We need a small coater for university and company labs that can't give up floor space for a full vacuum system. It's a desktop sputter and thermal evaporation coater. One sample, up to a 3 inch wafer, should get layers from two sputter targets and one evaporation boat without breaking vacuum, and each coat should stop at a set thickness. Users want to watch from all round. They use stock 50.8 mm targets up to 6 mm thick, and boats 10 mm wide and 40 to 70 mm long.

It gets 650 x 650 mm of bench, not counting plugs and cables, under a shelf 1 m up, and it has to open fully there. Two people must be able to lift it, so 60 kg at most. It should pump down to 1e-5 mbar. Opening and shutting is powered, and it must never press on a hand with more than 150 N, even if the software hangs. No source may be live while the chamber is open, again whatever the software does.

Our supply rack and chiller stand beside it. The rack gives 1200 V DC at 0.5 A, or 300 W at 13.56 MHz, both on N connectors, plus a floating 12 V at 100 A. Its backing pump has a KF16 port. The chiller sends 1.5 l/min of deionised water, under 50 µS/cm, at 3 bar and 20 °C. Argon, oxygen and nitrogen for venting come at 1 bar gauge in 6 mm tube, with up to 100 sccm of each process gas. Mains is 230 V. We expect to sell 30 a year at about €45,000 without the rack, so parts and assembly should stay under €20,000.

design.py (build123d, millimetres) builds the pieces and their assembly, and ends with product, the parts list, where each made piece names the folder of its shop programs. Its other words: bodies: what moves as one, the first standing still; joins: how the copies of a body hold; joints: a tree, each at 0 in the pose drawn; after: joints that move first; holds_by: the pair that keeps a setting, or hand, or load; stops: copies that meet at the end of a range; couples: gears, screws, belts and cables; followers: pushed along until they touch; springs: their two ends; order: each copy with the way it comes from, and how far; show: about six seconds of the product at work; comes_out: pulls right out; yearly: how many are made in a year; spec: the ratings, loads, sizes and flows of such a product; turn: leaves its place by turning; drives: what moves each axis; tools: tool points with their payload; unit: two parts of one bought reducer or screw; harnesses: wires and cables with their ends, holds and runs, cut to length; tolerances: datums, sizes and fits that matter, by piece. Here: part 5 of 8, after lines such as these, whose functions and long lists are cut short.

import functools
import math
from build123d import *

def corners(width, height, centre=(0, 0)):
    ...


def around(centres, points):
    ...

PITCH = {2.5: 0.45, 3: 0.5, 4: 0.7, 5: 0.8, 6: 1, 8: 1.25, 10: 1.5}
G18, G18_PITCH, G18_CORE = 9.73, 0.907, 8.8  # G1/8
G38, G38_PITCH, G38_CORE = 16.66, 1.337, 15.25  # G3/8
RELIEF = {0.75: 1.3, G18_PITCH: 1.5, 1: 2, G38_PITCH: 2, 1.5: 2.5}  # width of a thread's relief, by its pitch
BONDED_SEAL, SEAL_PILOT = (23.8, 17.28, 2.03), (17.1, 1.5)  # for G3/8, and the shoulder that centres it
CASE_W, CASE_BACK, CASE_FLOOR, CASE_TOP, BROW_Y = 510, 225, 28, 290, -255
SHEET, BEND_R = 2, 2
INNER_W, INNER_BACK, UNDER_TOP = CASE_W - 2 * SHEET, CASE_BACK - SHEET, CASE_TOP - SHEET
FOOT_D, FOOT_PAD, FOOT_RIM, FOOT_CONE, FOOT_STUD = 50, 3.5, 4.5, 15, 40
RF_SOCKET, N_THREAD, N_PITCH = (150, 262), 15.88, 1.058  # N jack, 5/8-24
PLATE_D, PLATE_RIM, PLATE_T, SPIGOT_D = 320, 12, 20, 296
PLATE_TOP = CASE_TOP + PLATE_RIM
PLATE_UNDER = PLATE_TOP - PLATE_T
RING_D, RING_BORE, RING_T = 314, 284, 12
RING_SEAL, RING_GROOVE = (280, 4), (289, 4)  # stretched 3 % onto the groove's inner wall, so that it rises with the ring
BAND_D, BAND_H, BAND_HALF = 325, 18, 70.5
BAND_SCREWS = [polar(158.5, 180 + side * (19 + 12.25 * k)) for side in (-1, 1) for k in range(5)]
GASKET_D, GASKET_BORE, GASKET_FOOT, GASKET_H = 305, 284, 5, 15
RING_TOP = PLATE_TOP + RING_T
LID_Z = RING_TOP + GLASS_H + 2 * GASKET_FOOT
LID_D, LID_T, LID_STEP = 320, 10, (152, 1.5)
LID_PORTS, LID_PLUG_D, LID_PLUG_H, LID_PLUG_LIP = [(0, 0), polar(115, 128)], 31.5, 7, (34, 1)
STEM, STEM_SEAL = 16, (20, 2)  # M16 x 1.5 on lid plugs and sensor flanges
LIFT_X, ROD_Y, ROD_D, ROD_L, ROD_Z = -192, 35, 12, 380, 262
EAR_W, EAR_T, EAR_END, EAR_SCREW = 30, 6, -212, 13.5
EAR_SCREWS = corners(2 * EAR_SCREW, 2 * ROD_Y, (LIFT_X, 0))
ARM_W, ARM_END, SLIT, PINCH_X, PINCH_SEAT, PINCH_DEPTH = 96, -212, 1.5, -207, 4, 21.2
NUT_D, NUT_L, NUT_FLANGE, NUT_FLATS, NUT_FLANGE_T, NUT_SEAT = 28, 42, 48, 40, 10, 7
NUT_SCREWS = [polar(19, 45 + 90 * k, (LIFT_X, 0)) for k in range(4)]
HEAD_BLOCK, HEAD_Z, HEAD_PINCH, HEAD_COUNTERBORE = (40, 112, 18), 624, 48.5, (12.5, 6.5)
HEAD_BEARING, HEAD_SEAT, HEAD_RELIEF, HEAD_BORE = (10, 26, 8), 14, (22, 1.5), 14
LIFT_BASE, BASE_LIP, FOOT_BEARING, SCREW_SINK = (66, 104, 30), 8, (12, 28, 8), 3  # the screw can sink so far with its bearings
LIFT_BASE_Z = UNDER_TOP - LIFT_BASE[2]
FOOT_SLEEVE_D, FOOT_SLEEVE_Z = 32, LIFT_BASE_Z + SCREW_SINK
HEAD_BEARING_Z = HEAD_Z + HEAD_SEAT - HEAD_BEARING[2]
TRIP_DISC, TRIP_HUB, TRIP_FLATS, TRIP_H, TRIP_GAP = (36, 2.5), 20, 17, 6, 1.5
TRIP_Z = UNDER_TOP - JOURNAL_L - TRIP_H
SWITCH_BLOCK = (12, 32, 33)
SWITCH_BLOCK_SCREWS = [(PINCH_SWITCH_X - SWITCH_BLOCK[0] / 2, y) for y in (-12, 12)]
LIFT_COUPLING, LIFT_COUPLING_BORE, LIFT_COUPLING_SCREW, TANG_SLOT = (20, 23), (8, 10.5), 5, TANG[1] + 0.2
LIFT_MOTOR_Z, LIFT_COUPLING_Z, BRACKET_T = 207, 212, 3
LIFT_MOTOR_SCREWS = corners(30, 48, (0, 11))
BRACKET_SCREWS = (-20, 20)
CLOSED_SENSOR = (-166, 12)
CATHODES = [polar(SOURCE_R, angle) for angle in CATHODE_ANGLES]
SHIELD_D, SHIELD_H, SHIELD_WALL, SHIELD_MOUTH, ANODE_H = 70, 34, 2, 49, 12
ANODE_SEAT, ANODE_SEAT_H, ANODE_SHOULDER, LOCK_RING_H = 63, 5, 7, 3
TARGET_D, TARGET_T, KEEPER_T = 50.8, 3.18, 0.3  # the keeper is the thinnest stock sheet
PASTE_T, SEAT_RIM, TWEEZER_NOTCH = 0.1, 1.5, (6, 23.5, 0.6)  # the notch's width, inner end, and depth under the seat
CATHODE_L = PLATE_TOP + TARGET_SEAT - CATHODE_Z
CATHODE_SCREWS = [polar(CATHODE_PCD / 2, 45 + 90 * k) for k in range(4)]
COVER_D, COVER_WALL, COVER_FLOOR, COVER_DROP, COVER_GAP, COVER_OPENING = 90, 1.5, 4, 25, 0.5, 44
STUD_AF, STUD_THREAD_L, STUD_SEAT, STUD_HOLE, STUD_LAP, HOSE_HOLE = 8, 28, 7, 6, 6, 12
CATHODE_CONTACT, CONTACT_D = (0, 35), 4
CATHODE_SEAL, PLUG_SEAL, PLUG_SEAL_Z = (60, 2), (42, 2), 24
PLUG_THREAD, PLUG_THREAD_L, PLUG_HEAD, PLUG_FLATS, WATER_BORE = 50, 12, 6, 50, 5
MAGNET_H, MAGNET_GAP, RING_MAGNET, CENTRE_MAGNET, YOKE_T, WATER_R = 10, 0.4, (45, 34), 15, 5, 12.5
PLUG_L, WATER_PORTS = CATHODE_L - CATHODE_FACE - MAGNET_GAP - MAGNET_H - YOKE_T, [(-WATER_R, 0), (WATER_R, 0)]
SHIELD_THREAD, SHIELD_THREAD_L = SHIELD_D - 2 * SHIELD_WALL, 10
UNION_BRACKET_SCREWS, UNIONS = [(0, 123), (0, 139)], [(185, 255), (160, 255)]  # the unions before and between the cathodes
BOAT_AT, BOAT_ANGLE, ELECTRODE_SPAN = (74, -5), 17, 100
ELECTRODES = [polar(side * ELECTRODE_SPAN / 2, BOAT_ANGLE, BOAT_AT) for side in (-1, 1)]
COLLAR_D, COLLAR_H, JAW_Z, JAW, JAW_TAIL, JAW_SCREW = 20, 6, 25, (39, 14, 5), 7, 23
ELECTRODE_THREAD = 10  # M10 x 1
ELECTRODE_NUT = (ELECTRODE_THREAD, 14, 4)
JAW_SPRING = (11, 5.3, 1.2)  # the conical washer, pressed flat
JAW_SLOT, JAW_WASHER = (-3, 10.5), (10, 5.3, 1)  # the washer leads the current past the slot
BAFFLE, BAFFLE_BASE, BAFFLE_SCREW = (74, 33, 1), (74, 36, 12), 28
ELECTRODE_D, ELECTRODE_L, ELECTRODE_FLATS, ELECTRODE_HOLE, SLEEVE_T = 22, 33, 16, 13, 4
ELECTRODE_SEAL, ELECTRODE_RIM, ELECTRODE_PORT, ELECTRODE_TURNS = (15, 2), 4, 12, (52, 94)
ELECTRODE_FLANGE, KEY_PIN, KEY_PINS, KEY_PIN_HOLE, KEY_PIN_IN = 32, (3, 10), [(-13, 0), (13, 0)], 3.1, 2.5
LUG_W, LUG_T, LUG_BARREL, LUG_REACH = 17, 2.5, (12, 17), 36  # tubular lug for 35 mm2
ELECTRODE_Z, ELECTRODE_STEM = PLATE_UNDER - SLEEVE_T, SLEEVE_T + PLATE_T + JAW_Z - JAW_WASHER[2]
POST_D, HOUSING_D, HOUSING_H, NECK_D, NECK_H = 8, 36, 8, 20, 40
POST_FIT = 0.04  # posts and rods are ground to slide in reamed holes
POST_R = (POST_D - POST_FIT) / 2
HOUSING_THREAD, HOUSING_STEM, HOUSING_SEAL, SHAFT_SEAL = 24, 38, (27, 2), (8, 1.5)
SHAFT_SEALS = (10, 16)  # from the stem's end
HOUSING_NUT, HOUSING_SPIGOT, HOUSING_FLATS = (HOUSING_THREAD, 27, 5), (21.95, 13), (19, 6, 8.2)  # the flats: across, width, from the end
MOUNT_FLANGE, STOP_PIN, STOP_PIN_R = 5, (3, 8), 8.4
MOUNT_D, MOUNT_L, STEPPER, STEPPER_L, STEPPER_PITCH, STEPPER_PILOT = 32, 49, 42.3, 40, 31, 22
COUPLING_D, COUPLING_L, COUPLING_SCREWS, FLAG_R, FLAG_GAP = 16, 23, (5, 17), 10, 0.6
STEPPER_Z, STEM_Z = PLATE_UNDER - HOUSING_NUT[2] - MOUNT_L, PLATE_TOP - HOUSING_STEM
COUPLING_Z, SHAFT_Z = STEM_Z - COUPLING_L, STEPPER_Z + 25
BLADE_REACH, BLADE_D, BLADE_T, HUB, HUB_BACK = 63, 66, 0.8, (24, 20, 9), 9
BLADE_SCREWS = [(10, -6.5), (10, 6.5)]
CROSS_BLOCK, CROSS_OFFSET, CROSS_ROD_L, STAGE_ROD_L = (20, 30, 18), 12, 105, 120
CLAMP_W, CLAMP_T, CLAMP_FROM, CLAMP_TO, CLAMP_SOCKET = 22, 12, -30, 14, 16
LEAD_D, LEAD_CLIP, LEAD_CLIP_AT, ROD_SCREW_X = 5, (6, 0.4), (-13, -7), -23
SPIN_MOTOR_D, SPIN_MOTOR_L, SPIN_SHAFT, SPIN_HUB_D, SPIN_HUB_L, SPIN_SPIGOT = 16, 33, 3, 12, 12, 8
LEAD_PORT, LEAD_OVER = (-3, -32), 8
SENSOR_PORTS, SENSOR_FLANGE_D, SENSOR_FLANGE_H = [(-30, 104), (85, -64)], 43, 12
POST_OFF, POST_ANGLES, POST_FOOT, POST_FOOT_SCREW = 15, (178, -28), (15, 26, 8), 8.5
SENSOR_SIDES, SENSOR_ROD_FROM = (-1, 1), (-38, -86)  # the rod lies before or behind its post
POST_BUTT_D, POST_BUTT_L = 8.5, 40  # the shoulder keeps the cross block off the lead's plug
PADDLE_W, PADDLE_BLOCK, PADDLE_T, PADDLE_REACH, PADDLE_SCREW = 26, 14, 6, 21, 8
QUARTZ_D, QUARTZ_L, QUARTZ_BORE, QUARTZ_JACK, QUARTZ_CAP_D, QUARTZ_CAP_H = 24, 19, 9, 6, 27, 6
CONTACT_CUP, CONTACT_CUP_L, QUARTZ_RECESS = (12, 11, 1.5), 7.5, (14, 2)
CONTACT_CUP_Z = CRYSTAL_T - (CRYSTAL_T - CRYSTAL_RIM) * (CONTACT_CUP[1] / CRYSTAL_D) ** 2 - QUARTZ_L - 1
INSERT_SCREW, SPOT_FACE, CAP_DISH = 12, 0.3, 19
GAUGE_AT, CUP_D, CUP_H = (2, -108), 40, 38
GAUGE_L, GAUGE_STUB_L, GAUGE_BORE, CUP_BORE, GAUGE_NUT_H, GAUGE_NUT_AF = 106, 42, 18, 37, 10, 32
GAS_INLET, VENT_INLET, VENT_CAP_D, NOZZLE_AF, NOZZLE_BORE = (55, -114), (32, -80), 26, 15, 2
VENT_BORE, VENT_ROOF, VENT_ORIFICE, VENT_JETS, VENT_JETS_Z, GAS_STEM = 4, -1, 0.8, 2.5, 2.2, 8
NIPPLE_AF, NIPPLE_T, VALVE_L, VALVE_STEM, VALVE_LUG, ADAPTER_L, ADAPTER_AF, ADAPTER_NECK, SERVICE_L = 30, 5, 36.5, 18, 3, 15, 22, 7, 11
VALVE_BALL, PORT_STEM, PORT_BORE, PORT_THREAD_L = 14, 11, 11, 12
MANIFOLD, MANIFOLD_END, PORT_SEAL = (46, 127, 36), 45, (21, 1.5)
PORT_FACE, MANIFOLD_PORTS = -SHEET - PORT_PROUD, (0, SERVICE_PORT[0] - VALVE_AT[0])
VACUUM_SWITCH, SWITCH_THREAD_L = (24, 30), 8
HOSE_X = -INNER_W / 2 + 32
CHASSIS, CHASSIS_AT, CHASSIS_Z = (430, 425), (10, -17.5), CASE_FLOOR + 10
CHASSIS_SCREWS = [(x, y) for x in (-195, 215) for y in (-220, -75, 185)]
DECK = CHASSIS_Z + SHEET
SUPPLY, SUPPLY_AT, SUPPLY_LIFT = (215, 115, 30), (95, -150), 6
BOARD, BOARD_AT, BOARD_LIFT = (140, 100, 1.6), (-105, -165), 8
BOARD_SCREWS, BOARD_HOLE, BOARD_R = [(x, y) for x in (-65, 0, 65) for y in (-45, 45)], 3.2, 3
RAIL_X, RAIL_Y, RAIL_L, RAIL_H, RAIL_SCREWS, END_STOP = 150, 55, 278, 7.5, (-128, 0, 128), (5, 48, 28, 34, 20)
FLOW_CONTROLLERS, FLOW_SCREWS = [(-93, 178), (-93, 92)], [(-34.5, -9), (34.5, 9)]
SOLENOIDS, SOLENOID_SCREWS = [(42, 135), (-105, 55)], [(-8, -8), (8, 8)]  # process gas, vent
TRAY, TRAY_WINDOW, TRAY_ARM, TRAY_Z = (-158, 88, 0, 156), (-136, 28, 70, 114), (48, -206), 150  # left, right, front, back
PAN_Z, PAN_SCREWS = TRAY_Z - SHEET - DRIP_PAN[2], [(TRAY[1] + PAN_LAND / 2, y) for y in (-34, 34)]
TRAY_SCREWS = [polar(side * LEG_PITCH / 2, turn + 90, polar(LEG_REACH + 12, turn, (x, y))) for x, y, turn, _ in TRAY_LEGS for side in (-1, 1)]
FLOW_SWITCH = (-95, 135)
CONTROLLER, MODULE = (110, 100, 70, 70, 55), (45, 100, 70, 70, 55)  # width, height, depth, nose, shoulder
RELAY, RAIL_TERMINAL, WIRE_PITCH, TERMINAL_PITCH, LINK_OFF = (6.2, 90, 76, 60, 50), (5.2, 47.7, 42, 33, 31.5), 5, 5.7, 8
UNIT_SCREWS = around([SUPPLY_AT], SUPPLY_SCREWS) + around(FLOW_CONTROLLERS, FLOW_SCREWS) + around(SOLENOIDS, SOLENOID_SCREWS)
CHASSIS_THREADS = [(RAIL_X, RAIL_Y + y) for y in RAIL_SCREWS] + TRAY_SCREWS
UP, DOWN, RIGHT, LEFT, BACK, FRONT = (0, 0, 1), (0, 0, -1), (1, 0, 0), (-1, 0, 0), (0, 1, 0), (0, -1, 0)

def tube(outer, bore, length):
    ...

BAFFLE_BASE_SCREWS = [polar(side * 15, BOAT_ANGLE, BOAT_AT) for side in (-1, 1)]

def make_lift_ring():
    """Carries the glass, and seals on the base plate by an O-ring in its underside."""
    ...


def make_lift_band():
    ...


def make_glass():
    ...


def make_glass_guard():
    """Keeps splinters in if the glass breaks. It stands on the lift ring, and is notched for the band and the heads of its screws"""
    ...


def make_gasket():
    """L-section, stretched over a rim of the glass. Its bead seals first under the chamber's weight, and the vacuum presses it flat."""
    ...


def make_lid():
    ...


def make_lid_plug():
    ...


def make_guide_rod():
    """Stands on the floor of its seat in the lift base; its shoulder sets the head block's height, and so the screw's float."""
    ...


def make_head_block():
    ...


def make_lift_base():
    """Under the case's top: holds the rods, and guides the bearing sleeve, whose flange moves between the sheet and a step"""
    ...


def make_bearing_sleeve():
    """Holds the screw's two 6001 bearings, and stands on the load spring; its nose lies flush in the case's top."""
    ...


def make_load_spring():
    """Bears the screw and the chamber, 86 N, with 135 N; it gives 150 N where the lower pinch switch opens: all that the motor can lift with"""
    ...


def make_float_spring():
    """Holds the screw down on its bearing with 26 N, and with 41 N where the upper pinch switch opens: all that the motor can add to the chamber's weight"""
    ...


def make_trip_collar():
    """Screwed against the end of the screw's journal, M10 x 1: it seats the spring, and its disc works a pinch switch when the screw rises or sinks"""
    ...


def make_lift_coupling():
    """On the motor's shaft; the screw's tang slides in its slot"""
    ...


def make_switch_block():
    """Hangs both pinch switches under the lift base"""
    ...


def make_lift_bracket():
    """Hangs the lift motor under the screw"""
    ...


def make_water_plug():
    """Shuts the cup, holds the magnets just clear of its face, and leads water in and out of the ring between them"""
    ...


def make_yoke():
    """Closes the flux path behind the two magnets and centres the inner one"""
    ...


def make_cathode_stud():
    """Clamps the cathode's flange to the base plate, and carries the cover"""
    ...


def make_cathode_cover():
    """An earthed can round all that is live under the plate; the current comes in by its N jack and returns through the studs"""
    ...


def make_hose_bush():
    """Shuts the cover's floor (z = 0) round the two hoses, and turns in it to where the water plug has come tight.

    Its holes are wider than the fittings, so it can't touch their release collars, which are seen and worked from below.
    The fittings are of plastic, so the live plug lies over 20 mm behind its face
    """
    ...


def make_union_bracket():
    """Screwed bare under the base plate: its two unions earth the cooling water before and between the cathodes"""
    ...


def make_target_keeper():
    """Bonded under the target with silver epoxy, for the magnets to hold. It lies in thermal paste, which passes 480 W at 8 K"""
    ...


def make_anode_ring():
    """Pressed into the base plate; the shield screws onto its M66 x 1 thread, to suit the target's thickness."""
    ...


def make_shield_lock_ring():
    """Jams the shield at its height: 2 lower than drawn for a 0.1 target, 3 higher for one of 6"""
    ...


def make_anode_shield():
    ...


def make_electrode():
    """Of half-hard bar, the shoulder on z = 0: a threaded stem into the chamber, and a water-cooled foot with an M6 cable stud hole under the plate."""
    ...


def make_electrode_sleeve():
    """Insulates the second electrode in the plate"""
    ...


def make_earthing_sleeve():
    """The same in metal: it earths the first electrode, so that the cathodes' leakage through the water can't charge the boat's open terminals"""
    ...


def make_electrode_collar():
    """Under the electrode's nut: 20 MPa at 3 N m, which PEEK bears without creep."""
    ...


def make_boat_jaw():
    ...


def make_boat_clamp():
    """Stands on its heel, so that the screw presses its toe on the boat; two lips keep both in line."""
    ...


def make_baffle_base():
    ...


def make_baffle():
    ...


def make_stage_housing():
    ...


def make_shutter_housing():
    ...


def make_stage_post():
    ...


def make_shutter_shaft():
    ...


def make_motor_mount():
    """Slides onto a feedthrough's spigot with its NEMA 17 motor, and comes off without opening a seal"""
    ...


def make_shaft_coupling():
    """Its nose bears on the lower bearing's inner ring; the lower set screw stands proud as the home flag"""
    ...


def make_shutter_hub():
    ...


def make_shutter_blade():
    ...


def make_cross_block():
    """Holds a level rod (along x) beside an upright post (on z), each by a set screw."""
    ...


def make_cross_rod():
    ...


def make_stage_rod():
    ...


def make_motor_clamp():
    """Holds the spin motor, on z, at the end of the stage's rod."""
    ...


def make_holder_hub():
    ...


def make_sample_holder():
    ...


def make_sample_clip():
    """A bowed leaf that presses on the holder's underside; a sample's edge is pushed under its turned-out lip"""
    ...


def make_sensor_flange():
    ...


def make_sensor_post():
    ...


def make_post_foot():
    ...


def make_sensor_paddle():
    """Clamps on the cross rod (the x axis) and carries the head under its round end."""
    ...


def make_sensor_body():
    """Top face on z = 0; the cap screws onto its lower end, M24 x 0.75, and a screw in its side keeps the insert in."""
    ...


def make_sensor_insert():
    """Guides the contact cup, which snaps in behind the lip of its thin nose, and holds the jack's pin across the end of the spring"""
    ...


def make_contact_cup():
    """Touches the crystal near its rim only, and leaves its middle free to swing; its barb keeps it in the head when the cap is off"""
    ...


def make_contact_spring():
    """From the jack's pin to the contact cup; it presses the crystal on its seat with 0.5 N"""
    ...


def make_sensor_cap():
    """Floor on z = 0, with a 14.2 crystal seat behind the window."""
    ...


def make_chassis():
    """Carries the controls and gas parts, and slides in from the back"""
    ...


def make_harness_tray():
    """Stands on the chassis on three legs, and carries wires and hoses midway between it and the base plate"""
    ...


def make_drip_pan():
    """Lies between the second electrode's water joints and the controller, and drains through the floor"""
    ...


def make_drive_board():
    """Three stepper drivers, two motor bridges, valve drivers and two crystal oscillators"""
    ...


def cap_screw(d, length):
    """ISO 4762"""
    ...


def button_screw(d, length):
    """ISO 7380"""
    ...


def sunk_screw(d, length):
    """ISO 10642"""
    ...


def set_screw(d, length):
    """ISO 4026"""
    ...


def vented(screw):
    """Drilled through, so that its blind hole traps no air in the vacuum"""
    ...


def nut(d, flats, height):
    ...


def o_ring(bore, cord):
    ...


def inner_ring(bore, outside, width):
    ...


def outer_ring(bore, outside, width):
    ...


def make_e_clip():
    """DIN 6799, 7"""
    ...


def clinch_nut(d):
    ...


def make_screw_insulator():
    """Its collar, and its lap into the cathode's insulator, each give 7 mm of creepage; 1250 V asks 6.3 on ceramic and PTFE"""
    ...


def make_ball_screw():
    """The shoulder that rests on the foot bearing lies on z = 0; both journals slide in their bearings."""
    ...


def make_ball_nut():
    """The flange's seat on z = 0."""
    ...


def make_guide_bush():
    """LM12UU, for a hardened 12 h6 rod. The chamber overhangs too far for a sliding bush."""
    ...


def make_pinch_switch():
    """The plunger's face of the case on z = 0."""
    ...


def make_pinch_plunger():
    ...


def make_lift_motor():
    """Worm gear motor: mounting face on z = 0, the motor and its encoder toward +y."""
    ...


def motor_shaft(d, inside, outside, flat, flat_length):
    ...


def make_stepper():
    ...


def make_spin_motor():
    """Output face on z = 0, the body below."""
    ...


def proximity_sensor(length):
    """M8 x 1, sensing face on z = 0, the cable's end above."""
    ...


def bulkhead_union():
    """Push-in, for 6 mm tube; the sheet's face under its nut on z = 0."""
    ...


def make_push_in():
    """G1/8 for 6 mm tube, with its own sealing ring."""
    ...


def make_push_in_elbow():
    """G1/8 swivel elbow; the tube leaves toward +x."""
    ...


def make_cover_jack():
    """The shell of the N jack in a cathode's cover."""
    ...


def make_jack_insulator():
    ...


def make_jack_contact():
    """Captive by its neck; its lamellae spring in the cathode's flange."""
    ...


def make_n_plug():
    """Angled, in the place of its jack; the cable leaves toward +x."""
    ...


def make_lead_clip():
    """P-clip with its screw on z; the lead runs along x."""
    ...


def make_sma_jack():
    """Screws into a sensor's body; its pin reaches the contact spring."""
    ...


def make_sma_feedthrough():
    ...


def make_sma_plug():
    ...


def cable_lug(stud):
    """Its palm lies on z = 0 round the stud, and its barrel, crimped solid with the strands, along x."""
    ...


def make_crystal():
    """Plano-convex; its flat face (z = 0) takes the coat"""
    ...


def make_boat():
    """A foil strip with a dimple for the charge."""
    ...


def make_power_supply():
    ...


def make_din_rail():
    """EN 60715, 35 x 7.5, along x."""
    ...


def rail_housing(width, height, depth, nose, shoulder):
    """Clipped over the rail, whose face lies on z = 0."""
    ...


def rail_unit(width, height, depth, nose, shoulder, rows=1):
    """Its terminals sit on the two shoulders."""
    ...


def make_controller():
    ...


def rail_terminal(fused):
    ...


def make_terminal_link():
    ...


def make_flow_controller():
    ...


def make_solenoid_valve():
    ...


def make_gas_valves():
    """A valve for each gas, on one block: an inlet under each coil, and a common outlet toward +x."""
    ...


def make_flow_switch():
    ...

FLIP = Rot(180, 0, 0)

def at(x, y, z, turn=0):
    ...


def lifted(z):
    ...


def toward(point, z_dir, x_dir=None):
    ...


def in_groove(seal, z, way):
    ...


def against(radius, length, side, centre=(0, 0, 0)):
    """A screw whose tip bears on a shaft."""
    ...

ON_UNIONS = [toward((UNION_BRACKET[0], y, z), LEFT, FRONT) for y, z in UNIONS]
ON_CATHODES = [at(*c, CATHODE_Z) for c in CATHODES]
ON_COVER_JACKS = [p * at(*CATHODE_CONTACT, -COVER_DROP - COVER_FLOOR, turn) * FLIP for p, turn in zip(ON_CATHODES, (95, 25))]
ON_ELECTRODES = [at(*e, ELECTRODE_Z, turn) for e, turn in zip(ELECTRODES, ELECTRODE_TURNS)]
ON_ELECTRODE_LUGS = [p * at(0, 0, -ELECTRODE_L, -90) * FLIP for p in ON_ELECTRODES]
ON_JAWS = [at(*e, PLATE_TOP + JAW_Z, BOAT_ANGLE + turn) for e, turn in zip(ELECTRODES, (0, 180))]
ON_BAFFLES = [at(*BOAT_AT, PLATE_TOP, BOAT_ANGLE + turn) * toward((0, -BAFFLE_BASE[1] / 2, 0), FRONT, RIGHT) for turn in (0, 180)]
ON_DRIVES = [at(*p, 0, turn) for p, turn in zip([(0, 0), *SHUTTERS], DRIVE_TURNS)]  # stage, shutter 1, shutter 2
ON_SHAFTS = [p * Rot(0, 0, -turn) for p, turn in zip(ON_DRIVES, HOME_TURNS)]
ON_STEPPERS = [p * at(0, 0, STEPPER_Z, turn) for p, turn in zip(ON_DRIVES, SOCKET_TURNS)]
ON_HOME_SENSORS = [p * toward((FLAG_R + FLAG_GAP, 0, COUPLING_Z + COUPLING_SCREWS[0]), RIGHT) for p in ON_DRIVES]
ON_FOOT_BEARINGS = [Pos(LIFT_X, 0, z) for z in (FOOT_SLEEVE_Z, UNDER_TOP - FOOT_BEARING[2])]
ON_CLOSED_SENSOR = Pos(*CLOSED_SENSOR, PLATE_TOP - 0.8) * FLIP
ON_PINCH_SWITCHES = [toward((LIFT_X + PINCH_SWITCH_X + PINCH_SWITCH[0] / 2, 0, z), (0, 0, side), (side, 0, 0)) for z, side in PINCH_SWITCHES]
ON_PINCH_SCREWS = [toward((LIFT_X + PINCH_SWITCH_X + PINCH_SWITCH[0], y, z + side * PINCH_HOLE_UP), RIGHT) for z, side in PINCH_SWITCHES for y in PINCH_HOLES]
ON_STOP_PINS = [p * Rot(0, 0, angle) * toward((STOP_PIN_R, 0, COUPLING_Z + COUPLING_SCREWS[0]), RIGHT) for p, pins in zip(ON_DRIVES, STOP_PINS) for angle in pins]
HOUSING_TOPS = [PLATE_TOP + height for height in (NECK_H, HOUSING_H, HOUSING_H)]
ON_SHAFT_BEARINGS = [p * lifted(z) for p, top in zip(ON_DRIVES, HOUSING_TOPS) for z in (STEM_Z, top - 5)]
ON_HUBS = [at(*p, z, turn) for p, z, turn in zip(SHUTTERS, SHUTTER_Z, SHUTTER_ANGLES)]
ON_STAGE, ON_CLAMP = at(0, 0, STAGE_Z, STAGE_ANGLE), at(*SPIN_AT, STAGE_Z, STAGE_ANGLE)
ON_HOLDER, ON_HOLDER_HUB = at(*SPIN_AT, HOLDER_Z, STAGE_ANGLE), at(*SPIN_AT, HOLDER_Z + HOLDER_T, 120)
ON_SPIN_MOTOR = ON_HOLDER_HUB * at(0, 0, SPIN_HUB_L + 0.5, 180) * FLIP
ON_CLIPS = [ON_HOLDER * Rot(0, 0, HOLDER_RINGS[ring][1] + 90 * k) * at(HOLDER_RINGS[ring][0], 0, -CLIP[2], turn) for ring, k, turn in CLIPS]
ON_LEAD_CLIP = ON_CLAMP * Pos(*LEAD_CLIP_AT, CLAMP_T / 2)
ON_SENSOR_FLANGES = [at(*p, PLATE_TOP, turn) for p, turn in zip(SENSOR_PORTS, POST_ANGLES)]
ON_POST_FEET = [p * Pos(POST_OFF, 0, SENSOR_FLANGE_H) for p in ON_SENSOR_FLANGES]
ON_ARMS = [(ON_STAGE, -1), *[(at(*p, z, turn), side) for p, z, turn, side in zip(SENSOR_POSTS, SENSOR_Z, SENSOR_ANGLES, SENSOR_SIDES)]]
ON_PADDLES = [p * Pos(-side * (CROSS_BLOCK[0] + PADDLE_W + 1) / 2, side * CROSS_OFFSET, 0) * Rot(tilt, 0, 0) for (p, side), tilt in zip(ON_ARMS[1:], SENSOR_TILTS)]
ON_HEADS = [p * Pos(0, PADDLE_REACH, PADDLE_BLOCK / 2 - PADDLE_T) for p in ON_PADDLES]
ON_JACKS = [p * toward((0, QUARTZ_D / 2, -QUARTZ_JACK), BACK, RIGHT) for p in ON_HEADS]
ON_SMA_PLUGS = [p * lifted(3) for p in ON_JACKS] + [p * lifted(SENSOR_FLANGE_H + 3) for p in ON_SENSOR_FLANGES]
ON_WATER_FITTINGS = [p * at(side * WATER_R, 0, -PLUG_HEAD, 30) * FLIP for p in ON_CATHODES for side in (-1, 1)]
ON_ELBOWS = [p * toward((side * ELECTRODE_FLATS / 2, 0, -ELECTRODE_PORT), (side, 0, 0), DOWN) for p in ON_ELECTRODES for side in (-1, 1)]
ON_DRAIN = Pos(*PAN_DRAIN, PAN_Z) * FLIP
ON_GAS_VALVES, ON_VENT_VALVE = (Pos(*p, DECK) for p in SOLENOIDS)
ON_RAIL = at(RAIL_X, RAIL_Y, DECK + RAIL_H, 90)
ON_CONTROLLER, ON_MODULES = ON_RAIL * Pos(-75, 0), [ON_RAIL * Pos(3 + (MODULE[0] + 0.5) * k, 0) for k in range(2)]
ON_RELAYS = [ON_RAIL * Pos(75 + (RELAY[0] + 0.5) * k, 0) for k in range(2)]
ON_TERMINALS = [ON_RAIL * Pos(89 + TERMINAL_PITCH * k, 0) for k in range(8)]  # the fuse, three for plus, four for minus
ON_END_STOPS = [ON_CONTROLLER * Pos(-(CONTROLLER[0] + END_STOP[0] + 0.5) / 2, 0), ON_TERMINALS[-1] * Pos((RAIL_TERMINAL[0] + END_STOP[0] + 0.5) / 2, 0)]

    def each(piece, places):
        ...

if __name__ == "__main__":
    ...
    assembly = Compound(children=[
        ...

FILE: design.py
        *each(make_screw_insulator(), [p * Pos(*q) for p in ON_CATHODES for q in CATHODE_SCREWS]),  # Screw insulator
        *each(make_cathode_stud(), [p * Pos(*q, -STUD_SEAT) * FLIP for p in ON_CATHODES for q in CATHODE_SCREWS]),  # Cathode stud
        *each(make_cathode_cover(), ON_CATHODES),  # Cathode cover
        *each(button_screw(4, 10), [p * Pos(*q, -COVER_DROP - COVER_FLOOR) * FLIP for p in ON_CATHODES for q in CATHODE_SCREWS]),  # Cover screw
        *each(make_hose_bush(), [p * lifted(-COVER_DROP) for p in ON_CATHODES]),  # Hose bush

        *each(make_cover_jack(), ON_COVER_JACKS),  # Cover jack
        *each(make_jack_insulator(), ON_COVER_JACKS),  # Jack insulator
        *each(make_jack_contact(), ON_COVER_JACKS),  # Jack contact
        *each(make_n_plug(), ON_COVER_JACKS),  # Cathode plug
        *each(make_water_plug(), ON_CATHODES),  # Water plug
        *each(o_ring(*PLUG_SEAL), [p * lifted(PLUG_SEAL_Z) for p in ON_CATHODES]),  # Plug seal
        *each(make_push_in(), [*ON_WATER_FITTINGS, ON_DRAIN]),  # Water fitting
        *each(make_yoke(), [p * lifted(PLUG_L) for p in ON_CATHODES]),  # Yoke
        *each(sunk_screw(4, 12), [p * lifted(PLUG_L + YOKE_T) for p in ON_CATHODES]),  # Yoke screw
        *each(tube(*RING_MAGNET, MAGNET_H), [p * lifted(PLUG_L + YOKE_T) for p in ON_CATHODES]),  # Ring magnet
        *each(tube(CENTRE_MAGNET, 0, MAGNET_H), [p * lifted(PLUG_L + YOKE_T) for p in ON_CATHODES]),  # Centre magnet
        *each(tube(TARGET_D, 0, PASTE_T), [p * lifted(CATHODE_L) for p in ON_CATHODES]),  # Thermal paste
        *each(make_target_keeper(), [p * lifted(CATHODE_L + PASTE_T) for p in ON_CATHODES]),  # Target keeper
        *each(tube(TARGET_D, 0, TARGET_T), [p * lifted(CATHODE_L + PASTE_T + KEEPER_T) for p in ON_CATHODES]),  # Target
        *each(make_anode_ring(), [Pos(*c, PLATE_TOP) for c in CATHODES]),  # Anode ring
        *each(make_shield_lock_ring(), [Pos(*c, PLATE_TOP + ANODE_H - LOCK_RING_H) for c in CATHODES]),  # Shield lock ring
        *each(make_anode_shield(), [Pos(*c, PLATE_TOP + ANODE_H) for c in CATHODES]),  # Anode shield
        Location() * make_union_bracket(),  # Union bracket-1
        *each(cap_screw(4, 10), [Pos(*p, PLATE_UNDER - SHEET) * FLIP for p in UNION_BRACKET_SCREWS]),  # Union bracket screw
        *each(bulkhead_union(), ON_UNIONS),  # Earthing union
        # evaporator
        *each(make_electrode(), ON_ELECTRODES),  # Electrode
        ON_ELECTRODES[0] * make_earthing_sleeve(),  # Earthing sleeve-1
        ON_ELECTRODES[1] * make_electrode_sleeve(),  # Electrode sleeve-1
        *each(o_ring(*ELECTRODE_SEAL), [p * in_groove(ELECTRODE_SEAL, z, 1) for p in ON_ELECTRODES for z in (0, SLEEVE_T)]),  # Electrode seal
        *each(make_push_in_elbow(), ON_ELBOWS),  # Water elbow
        *each(cable_lug(6), ON_ELECTRODE_LUGS),  # Electrode lug
        *each(cap_screw(6, 10), [p * lifted(LUG_T) for p in ON_ELECTRODE_LUGS]),  # Electrode terminal
        *each(make_electrode_collar(), [Pos(*e, PLATE_TOP) for e in ELECTRODES]),  # Electrode collar
        *each(nut(*ELECTRODE_NUT), [Pos(*e, PLATE_TOP + COLLAR_H) for e in ELECTRODES]),  # Electrode nut
        *each(tube(KEY_PIN[0], 0, KEY_PIN[1]), [p * Pos(*q, -KEY_PIN_IN) for p in ON_ELECTRODES for q in KEY_PINS]),  # Key pin
        *each(tube(*JAW_WASHER), [p * FLIP for p in ON_JAWS]),  # Jaw washer
        *each(make_boat_jaw(), ON_JAWS),  # Boat jaw
        *each(tube(*JAW_SPRING), [p * lifted(JAW[2]) for p in ON_JAWS]),  # Conical washer
        *each(vented(cap_screw(5, 16)), [p * lifted(JAW[2] + JAW_SPRING[2]) for p in ON_JAWS]),  # Jaw screw
        at(*BOAT_AT, PLATE_TOP + JAW_Z + JAW[2], BOAT_ANGLE) * make_boat(),  # Boat-1
        *each(make_boat_clamp(), [p * Pos(JAW_SCREW, 0, JAW[2]) for p in ON_JAWS]),  # Boat clamp
        *each(sunk_screw(4, 10), [p * Pos(JAW_SCREW, 0, 2 * JAW[2]) for p in ON_JAWS]),  # Boat screw
        at(*BOAT_AT, PLATE_TOP, BOAT_ANGLE) * make_baffle_base(),  # Baffle base-1
        *each(vented(cap_screw(4, 12)), [Pos(*p, PLATE_TOP + BAFFLE_BASE[2] - 7) for p in BAFFLE_BASE_SCREWS]),  # Baffle base screw
        *each(make_baffle(), ON_BAFFLES),  # Baffle
        *each(vented(button_screw(3, 6)), [p * Pos(side * BAFFLE_SCREW, BAFFLE_BASE[2] / 2 + 1, BAFFLE[2]) for p in ON_BAFFLES for side in (-1, 1)]),  # Baffle screw
        # rotary feedthroughs and their motors
        ON_DRIVES[0] * lifted(PLATE_TOP) * make_stage_housing(),  # Stage housing-1
        *each(make_shutter_housing(), [p * lifted(PLATE_TOP) for p in ON_DRIVES[1:]]),  # Shutter housing
        *each(o_ring(*HOUSING_SEAL), [p * in_groove(HOUSING_SEAL, PLATE_TOP, -1) for p in ON_DRIVES] + [Pos(*GAUGE_AT) * in_groove(HOUSING_SEAL, PLATE_UNDER, 1)]),  # Housing seal
        *each(o_ring(*SHAFT_SEAL), [p * lifted(STEM_Z + z) for p in ON_DRIVES for z in SHAFT_SEALS]),  # Shaft seal
        *each(outer_ring(8, 16, 5), ON_SHAFT_BEARINGS),  # Shaft bearing outer
        *each(inner_ring(8, 16, 5), ON_SHAFT_BEARINGS),  # Shaft bearing inner
        ON_SHAFTS[0] * lifted(SHAFT_Z) * make_stage_post(),  # Stage post-1
        *each(make_shutter_shaft(), [p * lifted(SHAFT_Z) for p in ON_SHAFTS[1:]]),  # Shutter shaft
        *each(make_e_clip(), [p * lifted(top) for p, top in zip(ON_DRIVES, HOUSING_TOPS)]),  # Shaft clip
        *each(make_shaft_coupling(), [p * lifted(COUPLING_Z) for p in ON_SHAFTS]),  # Shaft coupling
        *each(set_screw(4, 5), [p * against(POST_D / 2 - 0.5, 5, LEFT, (0, 0, COUPLING_Z + COUPLING_SCREWS[1])) for p in ON_SHAFTS]),  # Coupling screw
        *each(set_screw(4, 8), [p * against(2, 8, RIGHT, (0, 0, COUPLING_Z + COUPLING_SCREWS[0])) for p in ON_SHAFTS]),  # Flag screw
        *each(nut(*HOUSING_NUT), [p * lifted(STEPPER_Z + MOUNT_L) for p in ON_DRIVES]),  # Housing nut
        *each(make_motor_mount(), [p * lifted(STEPPER_Z) for p in ON_DRIVES]),  # Motor mount
        *each(set_screw(5, 6), [p * against(HOUSING_FLATS[0] / 2, 6, RIGHT, (0, 0, STEM_Z + HOUSING_FLATS[2])) for p in ON_DRIVES]),  # Mount screw
        *each(tube(STOP_PIN[0], 0, STOP_PIN[1]), ON_STOP_PINS),  # Stop pin
        *each(make_stepper(), ON_STEPPERS),  # Stepper
        *each(motor_shaft(5, 30, 24, 4.5, 15), [p * lifted(STEPPER_Z) for p in ON_SHAFTS]),  # Stepper shaft
        *each(cap_screw(3, 8), [p * Pos(*q, STEPPER_Z + MOUNT_FLANGE) for p in ON_DRIVES for q in corners(STEPPER_PITCH, STEPPER_PITCH)]),  # Stepper screw
        *each(proximity_sensor(30), ON_HOME_SENSORS),  # Home sensor
        *each(nut(8, 13, 4), [p * toward((MOUNT_D / 2, 0, COUPLING_Z + COUPLING_SCREWS[0]), RIGHT) for p in ON_DRIVES] + [Pos(*CLOSED_SENSOR, LIFT_BASE_Z) * FLIP]),  # Sensor nut
        # shutters
        *each(make_shutter_hub(), ON_HUBS),  # Shutter hub
        *each(set_screw(4, 6), [p * against(POST_R, 6, FRONT, (0, 0, HUB[2] / 2)) for p in ON_HUBS]),  # Hub screw
        *each(make_shutter_blade(), [p * lifted(HUB[2]) for p in ON_HUBS]),  # Shutter blade
        *each(cap_screw(3, 8), [p * Pos(*q, HUB[2] + BLADE_T) for p in ON_HUBS for q in BLADE_SCREWS]),  # Blade screw
        # stage and sensor arms
        *each(make_cross_block(), [p * FLIP if side < 0 else p for p, side in ON_ARMS]),  # Cross block
        *each(set_screw(5, 5), [p * against(POST_R, 5, LEFT) for p, side in ON_ARMS]),  # Post screw
        *each(set_screw(5, 5), [p * against(POST_R, 5, UP, (0, side * CROSS_OFFSET, 0)) for p, side in ON_ARMS]),  # Tilt screw
        *each(make_cross_rod(), [p * toward((start, side * CROSS_OFFSET, 0), RIGHT) for (p, side), start in zip(ON_ARMS[1:], SENSOR_ROD_FROM)]),  # Cross rod
        ON_CLAMP * toward((CLAMP_FROM + CLAMP_SOCKET, 0, 0), LEFT) * make_stage_rod(),  # Stage rod-1
        ON_CLAMP * make_motor_clamp(),  # Motor clamp-1
        ON_CLAMP * against(POST_R, 8, FRONT, (ROD_SCREW_X, 0, 0)) * set_screw(4, 8),  # Clamp screw-1
        ON_LEAD_CLIP * make_lead_clip(),  # Lead clip-1
        ON_LEAD_CLIP * lifted(2 * LEAD_CLIP[1]) * cap_screw(3, 25),  # Lead clip screw-1
        ON_CLAMP * against(SPIN_MOTOR_D / 2 - 0.01, 6, RIGHT) * set_screw(4, 6),  # Spin motor screw-1
        ON_SPIN_MOTOR * make_spin_motor(),  # Spin motor-1
        ON_SPIN_MOTOR * motor_shaft(SPIN_SHAFT, 8, 9, 2.5, 7),  # Spin motor shaft-1
        ON_HOLDER_HUB * make_holder_hub(),  # Holder hub-1
        ON_HOLDER_HUB * against(1, 6, LEFT, (0, 0, SPIN_HUB_L - 4)) * cap_screw(3, 6),  # Holder screw-1
        ON_HOLDER * make_sample_holder(),  # Sample holder-1
        *each(make_sample_clip(), ON_CLIPS),  # Sample clip
        *each(cap_screw(3, 5), [p * FLIP for p in ON_CLIPS]),  # Clip screw
        # thickness sensors
        *each(make_sensor_flange(), ON_SENSOR_FLANGES),  # Sensor flange
        *each(o_ring(*STEM_SEAL), [p * in_groove(STEM_SEAL, 0, -1) for p in ON_SENSOR_FLANGES + [Pos(*q, LID_Z + LID_T) for q in LID_PORTS]]),  # Stem seal
        *each(nut(STEM, 24, 8), [Pos(*p, z) * FLIP for points, z in ((SENSOR_PORTS, PLATE_UNDER), (LID_PORTS, LID_Z)) for p in points]),  # Stem nut
        *each(make_sma_feedthrough(), [p * at(0, 0, SENSOR_FLANGE_H, 30) for p in ON_SENSOR_FLANGES]),  # SMA feedthrough
        *each(make_post_foot(), ON_POST_FEET),  # Post foot
        *each(make_sensor_post(), ON_POST_FEET),  # Sensor post
        *each(vented(sunk_screw(3, 12)), [p * Pos(0, side * POST_FOOT_SCREW, POST_FOOT[2]) for p in ON_POST_FEET for side in (-1, 1)]),  # Post foot screw
        *each(set_screw(4, 4), [p * against((POST_BUTT_D - POST_FIT) / 2, 4, RIGHT, (0, 0, POST_FOOT[2] / 2)) for p in ON_POST_FEET]),  # Sensor set screw
        *each(set_screw(3, 3), [p * against(POST_R, 3, DOWN) for p in ON_PADDLES]),  # Paddle set screw
        *each(make_sensor_paddle(), ON_PADDLES),  # Sensor paddle
        *each(vented(cap_screw(2.5, 8)), [p * Pos(side * PADDLE_SCREW, 0, PADDLE_T - 3) for p in ON_HEADS for side in (-1, 1)]),  # Paddle screw
        *each(make_sensor_body(), ON_HEADS),  # Sensor body
        *each(make_sensor_insert(), ON_HEADS),  # Sensor insert
        *each(button_screw(2.5, 8), [p * toward((SPOT_FACE - QUARTZ_D / 2, 0, -INSERT_SCREW), LEFT) for p in ON_HEADS]),  # Insert screw
        *each(make_contact_spring(), [p * lifted(CONTACT_CUP_Z + CONTACT_CUP_L) for p in ON_HEADS]),  # Contact spring
        *each(make_contact_cup(), [p * lifted(CONTACT_CUP_Z) for p in ON_HEADS]),  # Contact cup
        *each(make_crystal(), [p * lifted(-QUARTZ_L - 1) for p in ON_HEADS]),  # Crystal
        *each(make_sensor_cap(), [p * lifted(-QUARTZ_L) for p in ON_HEADS]),  # Sensor cap
        *each(make_sma_jack(), ON_JACKS),  # SMA jack
        *each(make_sma_plug(), ON_SMA_PLUGS),  # SMA plug
        # lift
        Pos(LIFT_X, 0, LIFT_BASE_Z) * make_lift_base(),  # Lift base-1
        *each(cap_screw(5, 20), [Pos(*p, CASE_TOP + EAR_T) for p in EAR_SCREWS]),  # Ear screw
        *each(make_guide_rod(), [Pos(LIFT_X, side * ROD_Y, ROD_Z) for side in (-1, 1)]),  # Guide rod
        *each(set_screw(6, 10), [against(ROD_D / 2, 10, (0, side, 0), (LIFT_X, side * ROD_Y, LIFT_BASE_Z + LIFT_BASE[2] / 2)) for side in (-1, 1)]),  # Rod screw
        Pos(LIFT_X, 0, UNDER_TOP) * make_ball_screw(),  # Ball screw-1
        Pos(LIFT_X, 0, PLATE_TOP + NUT_SEAT) * make_ball_nut(),  # Ball nut-1
        *each(outer_ring(*FOOT_BEARING), ON_FOOT_BEARINGS),  # Foot bearing outer
        *each(inner_ring(*FOOT_BEARING), ON_FOOT_BEARINGS),  # Foot bearing inner
        Pos(LIFT_X, 0, FOOT_SLEEVE_Z) * make_bearing_sleeve(),  # Bearing sleeve-1
        Pos(LIFT_X, 0, LIFT_BASE_Z + BASE_LIP) * make_load_spring(),  # Load spring-1
        Pos(LIFT_X, 0, TRIP_Z + TRIP_H) * make_float_spring(),  # Float spring-1
        Pos(LIFT_X, 0, TRIP_Z) * make_trip_collar(),  # Trip collar-1
        Pos(LIFT_X, 0, LIFT_BASE_Z) * make_switch_block(),  # Switch block-1
        *each(cap_screw(4, 40), [Pos(LIFT_X + x, y, LIFT_BASE_Z - SWITCH_BLOCK[2]) * FLIP for x, y in SWITCH_BLOCK_SCREWS]),  # Switch block screw
        *each(make_pinch_switch(), ON_PINCH_SWITCHES),  # Pinch switch
        *each(make_pinch_plunger(), ON_PINCH_SWITCHES),  # Pinch plunger
        *each(button_screw(3, 12), ON_PINCH_SCREWS),  # Pinch switch screw
        Pos(LIFT_X, 0, LIFT_COUPLING_Z) * make_lift_coupling(),  # Lift coupling-1
        against(3, 6, RIGHT, (LIFT_X, 0, LIFT_COUPLING_Z + LIFT_COUPLING_SCREW)) * set_screw(4, 6),  # Lift coupling screw-1
        Pos(LIFT_X, 0, LIFT_MOTOR_Z) * make_lift_bracket(),  # Lift bracket-1
        *each(cap_screw(5, 12), [toward((LIFT_X - LIFT_BASE[0] / 2 - BRACKET_T, y, LIFT_BASE_Z + 10), LEFT) for y in BRACKET_SCREWS]),  # Bracket screw
        Pos(LIFT_X, 0, LIFT_MOTOR_Z) * make_lift_motor(),  # Lift motor-1
        Pos(LIFT_X, 0, LIFT_MOTOR_Z) * motor_shaft(8, 30, 15, 7, 12),  # Lift motor shaft-1
        *each(cap_screw(4, 8), [Pos(LIFT_X + x, y, LIFT_MOTOR_Z + BRACKET_T) for x, y in LIFT_MOTOR_SCREWS]),  # Lift motor screw
        ON_CLOSED_SENSOR * proximity_sensor(50),  # Closed sensor-1
        Pos(LIFT_X, 0, HEAD_Z) * make_head_block(),  # Head block-1
        *each(cap_screw(6, 30), [toward((LIFT_X - HEAD_BLOCK[0] / 2 + HEAD_COUNTERBORE[1], side * HEAD_PINCH, HEAD_Z + HEAD_BLOCK[2] / 2), LEFT) for side in (-1, 1)]),  # Head screw
        Pos(LIFT_X, 0, HEAD_BEARING_Z) * outer_ring(*HEAD_BEARING),  # Head bearing outer-1
        Pos(LIFT_X, 0, HEAD_BEARING_Z) * inner_ring(*HEAD_BEARING),  # Head bearing inner-1
        lifted(PLATE_TOP) * make_lift_ring(),  # Lift ring-1
        in_groove(RING_SEAL, PLATE_TOP, 1) * o_ring(RING_GROOVE[0] - 1, RING_SEAL[1]),  # Ring seal-1
        lifted(RING_TOP) * make_lift_band(),  # Lift band-1
        *each(cap_screw(3, 25), [Pos(*p, RING_TOP + BAND_H) for p in BAND_SCREWS]),  # Band screw
        *each(make_guide_bush(), [Pos(LIFT_X, side * ROD_Y, PLATE_TOP) for side in (-1, 1)]),  # Guide bush
        *each(cap_screw(4, 16), [toward((PINCH_X, side * (ARM_W / 2 - PINCH_SEAT), z), (0, side, 0)) for side in (-1, 1) for z in (RING_TOP - RING_T / 2, RING_TOP + BAND_H / 2)]),  # Pinch screw
        *each(cap_screw(5, 20), [Pos(*p, PLATE_TOP + NUT_SEAT - NUT_FLANGE_T) * FLIP for p in NUT_SCREWS]),  # Flange screw
        *each(nut(5, 8, 4.7), [at(*p, RING_TOP, 75 + 90 * k) for k, p in enumerate(NUT_SCREWS)]),  # Flange nut
        # chamber
        lifted(RING_TOP + GASKET_FOOT) * make_glass(),  # Glass-1
        lifted(RING_TOP) * make_glass_guard(),  # Glass guard-1
        *each(make_gasket(), [lifted(RING_TOP), lifted(LID_Z) * FLIP]),  # Gasket
        lifted(LID_Z) * make_lid(),  # Lid-1
        *each(make_lid_plug(), [Pos(*p, LID_Z + LID_T) for p in LID_PORTS]),  # Lid plug
        # controls and gas panel
        *each(tube(7.1, 4, CHASSIS_Z - CASE_FLOOR), [Pos(*p, CASE_FLOOR) for p in CHASSIS_SCREWS]),  # Floor standoff
        Location() * make_chassis(),  # Chassis-1
        *each(clinch_nut(4), [Pos(*p, CHASSIS_Z) * FLIP for p in CHASSIS_THREADS]),  # Chassis nut
        Location() * make_harness_tray(),  # Harness tray-1

        *each(button_screw(4, 6), [Pos(*p, DECK + SHEET) for p in TRAY_SCREWS]),  # Tray screw
        lifted(PAN_Z) * make_drip_pan(),  # Drip pan-1
        *each(button_screw(4, 10), [Pos(*p, TRAY_Z) for p in PAN_SCREWS]),  # Pan screw
        *each(button_screw(4, 8), [Pos(*p, DECK) for p in CHASSIS_SCREWS]),  # Chassis screw
        *each(button_screw(4, 6), [Pos(*p, CHASSIS_Z) * FLIP for p in UNIT_SCREWS[4:]]),  # Unit screw
        *each(button_screw(4, 12), [Pos(*p, CHASSIS_Z) * FLIP for p in UNIT_SCREWS[:4]]),  # Supply screw
        *each(tube(8, 4.3, SUPPLY_LIFT), [Pos(*p, DECK) for p in UNIT_SCREWS[:4]]),  # Supply spacer
        Pos(*SUPPLY_AT, DECK + SUPPLY_LIFT) * make_power_supply(),  # Power supply-1
        *each(make_flow_controller(), [Pos(*p, DECK) for p in FLOW_CONTROLLERS]),  # Flow controller
        ON_VENT_VALVE * make_solenoid_valve(),  # Solenoid valve-1
        ON_GAS_VALVES * make_gas_valves(),  # Gas valves-1
        Pos(*FLOW_SWITCH, TRAY_Z) * make_flow_switch(),  # Flow switch-1
        *each(button_screw(4, 6), [Pos(*p, TRAY_Z - SHEET) * FLIP for p in around([FLOW_SWITCH], SOLENOID_SCREWS)]),  # Switch screw
        *each(tube(4.2, 3, SHEET + BOARD_LIFT), [Pos(*p, CHASSIS_Z) for p in around([BOARD_AT], BOARD_SCREWS)]),  # Board standoff
        Pos(*BOARD_AT, DECK + BOARD_LIFT) * make_drive_board(),  # Drive board-1
        *each(button_screw(3, 8), [Pos(*p, DECK + BOARD_LIFT + BOARD[2]) for p in around([BOARD_AT], BOARD_SCREWS)]),  # Board screw
        ON_RAIL * lifted(-RAIL_H) * make_din_rail(),  # DIN rail-1
        *each(button_screw(4, 6), [Pos(RAIL_X, RAIL_Y + y, DECK + 1) for y in RAIL_SCREWS]),  # Rail screw
        ON_CONTROLLER * make_controller(),  # Controller-1
        *each(rail_unit(*MODULE), ON_MODULES),  # Analogue module
        *each(rail_unit(*RELAY, rows=2), ON_RELAYS),  # Relay
        ON_TERMINALS[0] * rail_terminal(True),  # Fuse terminal-1
        *each(rail_terminal(False), ON_TERMINALS[1:]),  # Rail terminal
        *each(make_terminal_link(), [p * Pos(1.5 * TERMINAL_PITCH, LINK_OFF, RAIL_TERMINAL[2]) for p in ON_TERMINALS[::4]]),  # Terminal link
        *each(rail_housing(*END_STOP), ON_END_STOPS),  # Rail end stop
    ])


# ---------------------------------------------------------------- product
def copies(name, first, last=None):
    return [f"{name}-{k}" for k in (range(1, first + 1) if last is None else range(first, last + 1))]


def share(name, count, k):
    """The copies that belong to the k-th of several like units."""
    return copies(name, count * (k - 1) + 1, count * k)


def thread(male, d, pitch, start, way, length):
    return {"male": male, "d": d, "pitch": pitch, "from": list(start), "to": list(Vector(start) + Vector(way) * length)}


def male(d, pitch, z0, z1):
    return thread(True, d, pitch, (0, 0, z0), UP, z1 - z0)


def female(d, pitch, z0, z1, place=(0, 0)):
    return thread(False, d, pitch, (*place, z0), UP, z1 - z0)


def tapped(d, points, z0, z1):
    return [female(d, PITCH[d], z0, z1, p) for p in points]


def made(material, finish, *threads, **more):
    return {"material": material, "finish": finish, **({"threads": list(threads)} if threads else {}), **more}


def unit(name, material, finish, grams, *threads, **more):
    return {"bought": name, "grams": grams, **made(material, finish, *threads, **more)}


def way(frame, direction=UP):
    return [round(v, 6) for v in (frame * Pos(*direction)).position - frame.position]


def put(names, side=None, travel=30):
    names = [names] if isinstance(names, str) else names
    return {"put": names, "from": list(side), "travel": travel} if side else {"put": names}


def led(names, *path):
    return {**put(names), "path": [list(move) for move in path]}


def group(name, *steps):
    return {"group": name, "steps": list(steps)}


ALUMINIUM, STAINLESS, STEEL_SHEET, WHITE = "aluminium 6061-T6", "stainless steel 304", "steel DC01", "#ececec paint"
BRIGHT, POLISHED = "polished aluminium", "polished stainless"
PORT_THREAD, GAS_THREAD = male(G38, G38_PITCH, -PORT_STEM, -RELIEF[G38_PITCH]), male(G18, G18_PITCH, -GAS_STEM, -RELIEF[G18_PITCH])
PILOTED_THREAD = male(G38, G38_PITCH, -PORT_STEM, -RELIEF[G38_PITCH] - SEAL_PILOT[1])

MADE = {
    "Shell": made(STEEL_SHEET, WHITE),
    "Left wall": made(STEEL_SHEET, WHITE),
    "Right wall": made(STEEL_SHEET, WHITE),
    "Floor": made(STEEL_SHEET, WHITE),
    "Hatch frame": made(STEEL_SHEET, WHITE),
    "Left hatch": made(STEEL_SHEET, WHITE),
    "Right hatch": made(STEEL_SHEET, WHITE),
    "Back panel": made(STEEL_SHEET, WHITE),
    "Foot": made(STAINLESS, POLISHED, male(8, 1.25, FOOT_CONE + 2, FOOT_STUD)),
    "Foot pad": made("rubber NBR", "black rubber"),
    "Terminal insulator": made("acetal (POM)", "black plastic"),
    "Terminal washer": made("acetal (POM)", "black plastic"),
    "Terminal bolt": made("brass C360", "brass", male(10, 1.5, -44, -20)),
    "Fascia": made("ABS", "#1e1e1e plastic"),
    "Fascia batten": made("ABS", "black plastic"),
    "Manifold": made(ALUMINIUM, "aluminium", thread(False, G38, G38_PITCH, (HOSE_X + INNER_W / 2, -MANIFOLD_END, 0), BACK, PORT_THREAD_L),
                     *[thread(False, G38, G38_PITCH, (PORT_FACE, y, 0), RIGHT, PORT_THREAD_L) for y in MANIFOLD_PORTS],
                     thread(False, G18, G18_PITCH, (HOSE_X + INNER_W / 2, MANIFOLD[1] - MANIFOLD_END, 0), FRONT, SWITCH_THREAD_L)),
    "Valve nipple": made(STAINLESS, "stainless", PORT_THREAD, male(G38, G38_PITCH, NIPPLE_T + SEAL_PILOT[1] + RELIEF[G38_PITCH], NIPPLE_T + PORT_STEM)),
    "KF16 adapter": made(STAINLESS, "stainless", PILOTED_THREAD),
    "KF25 adapter": made(STAINLESS, "stainless", PORT_THREAD),
    "Base plate": made(ALUMINIUM, "aluminium", *[female(G18, G18_PITCH, -PLATE_T, 0, p) for p in (GAS_INLET, VENT_INLET, LEAD_PORT)]),
    "Pump guard": made(ALUMINIUM, BRIGHT),
    "Gauge cup": made(ALUMINIUM, BRIGHT),
    "Gauge nut": made(ALUMINIUM, "aluminium", female(HOUSING_THREAD, 1.5, 0, GAUGE_NUT_H)),
    "Gauge stub": made(STAINLESS, "stainless", male(HOUSING_THREAD, 1.5, PLATE_T - 2, PLATE_T + 11)),
    "Gas nozzle": made("brass C360", "brass", GAS_THREAD),
    "Vent cap": made(STAINLESS, POLISHED, GAS_THREAD),
    "Cathode body": made("copper OFHC", "copper", female(PLUG_THREAD, 1.5, 0, PLUG_THREAD_L)),
    "Cathode insulator": made("PTFE", "white plastic"),
    "Water plug": made("brass C360", "brass", male(PLUG_THREAD, 1.5, RELIEF[1.5], PLUG_THREAD_L), *[female(G18, G18_PITCH, -PLUG_HEAD, 3, p) for p in WATER_PORTS]),
    "Yoke": made("mild steel S235", "nickel"),
    "Cathode stud": made("brass C360", "brass", male(4, 0.7, -STUD_THREAD_L, -STUD_THREAD_L / 2)),
    "Cathode cover": made(ALUMINIUM, "aluminium", female(N_THREAD, N_PITCH, -COVER_DROP - COVER_FLOOR, -COVER_DROP, CATHODE_CONTACT)),
    "Hose bush": made("acetal (POM)", "white plastic"),
    "Union bracket": made("aluminium 5052-H32", "aluminium"),
    "Target keeper": made("stainless steel 430", "stainless"),
    "Anode ring": made(STAINLESS, POLISHED, male(SHIELD_THREAD, 1, ANODE_SHOULDER + RELIEF[1], ANODE_H + SHIELD_THREAD_L)),
    "Shield lock ring": made(STAINLESS, POLISHED, female(SHIELD_THREAD, 1, 0, LOCK_RING_H)),
    "Anode shield": made(STAINLESS, POLISHED, female(SHIELD_THREAD, 1, 0, SHIELD_THREAD_L)),
    "Electrode": made("copper OFHC", "copper", male(ELECTRODE_THREAD, 1, SLEEVE_T + PLATE_T - 3, ELECTRODE_STEM),
                      thread(False, G18, G18_PITCH, (-ELECTRODE_FLATS / 2, 0, -ELECTRODE_PORT), RIGHT, ELECTRODE_FLATS)),
    "Electrode sleeve": made("PEEK", "white plastic"),
    "Earthing sleeve": made(ALUMINIUM, "aluminium"),
    "Electrode collar": made("PEEK", "white plastic"),
    "Boat jaw": made("copper OFHC", "copper"),
    "Boat clamp": made(STAINLESS, "stainless"),
    "Baffle base": made(ALUMINIUM, "aluminium"),
    "Baffle": made(STAINLESS, POLISHED),
    "Stage housing": made(STAINLESS, POLISHED, male(HOUSING_THREAD, 1.5, HOUSING_SPIGOT[1] - HOUSING_STEM, 3 - PLATE_T)),
    "Shutter housing": made(STAINLESS, POLISHED, male(HOUSING_THREAD, 1.5, HOUSING_SPIGOT[1] - HOUSING_STEM, 3 - PLATE_T)),
    "Stage post": made(STAINLESS, POLISHED),
    "Shutter shaft": made(STAINLESS, POLISHED),
    "Shaft coupling": made(ALUMINIUM, "aluminium"),
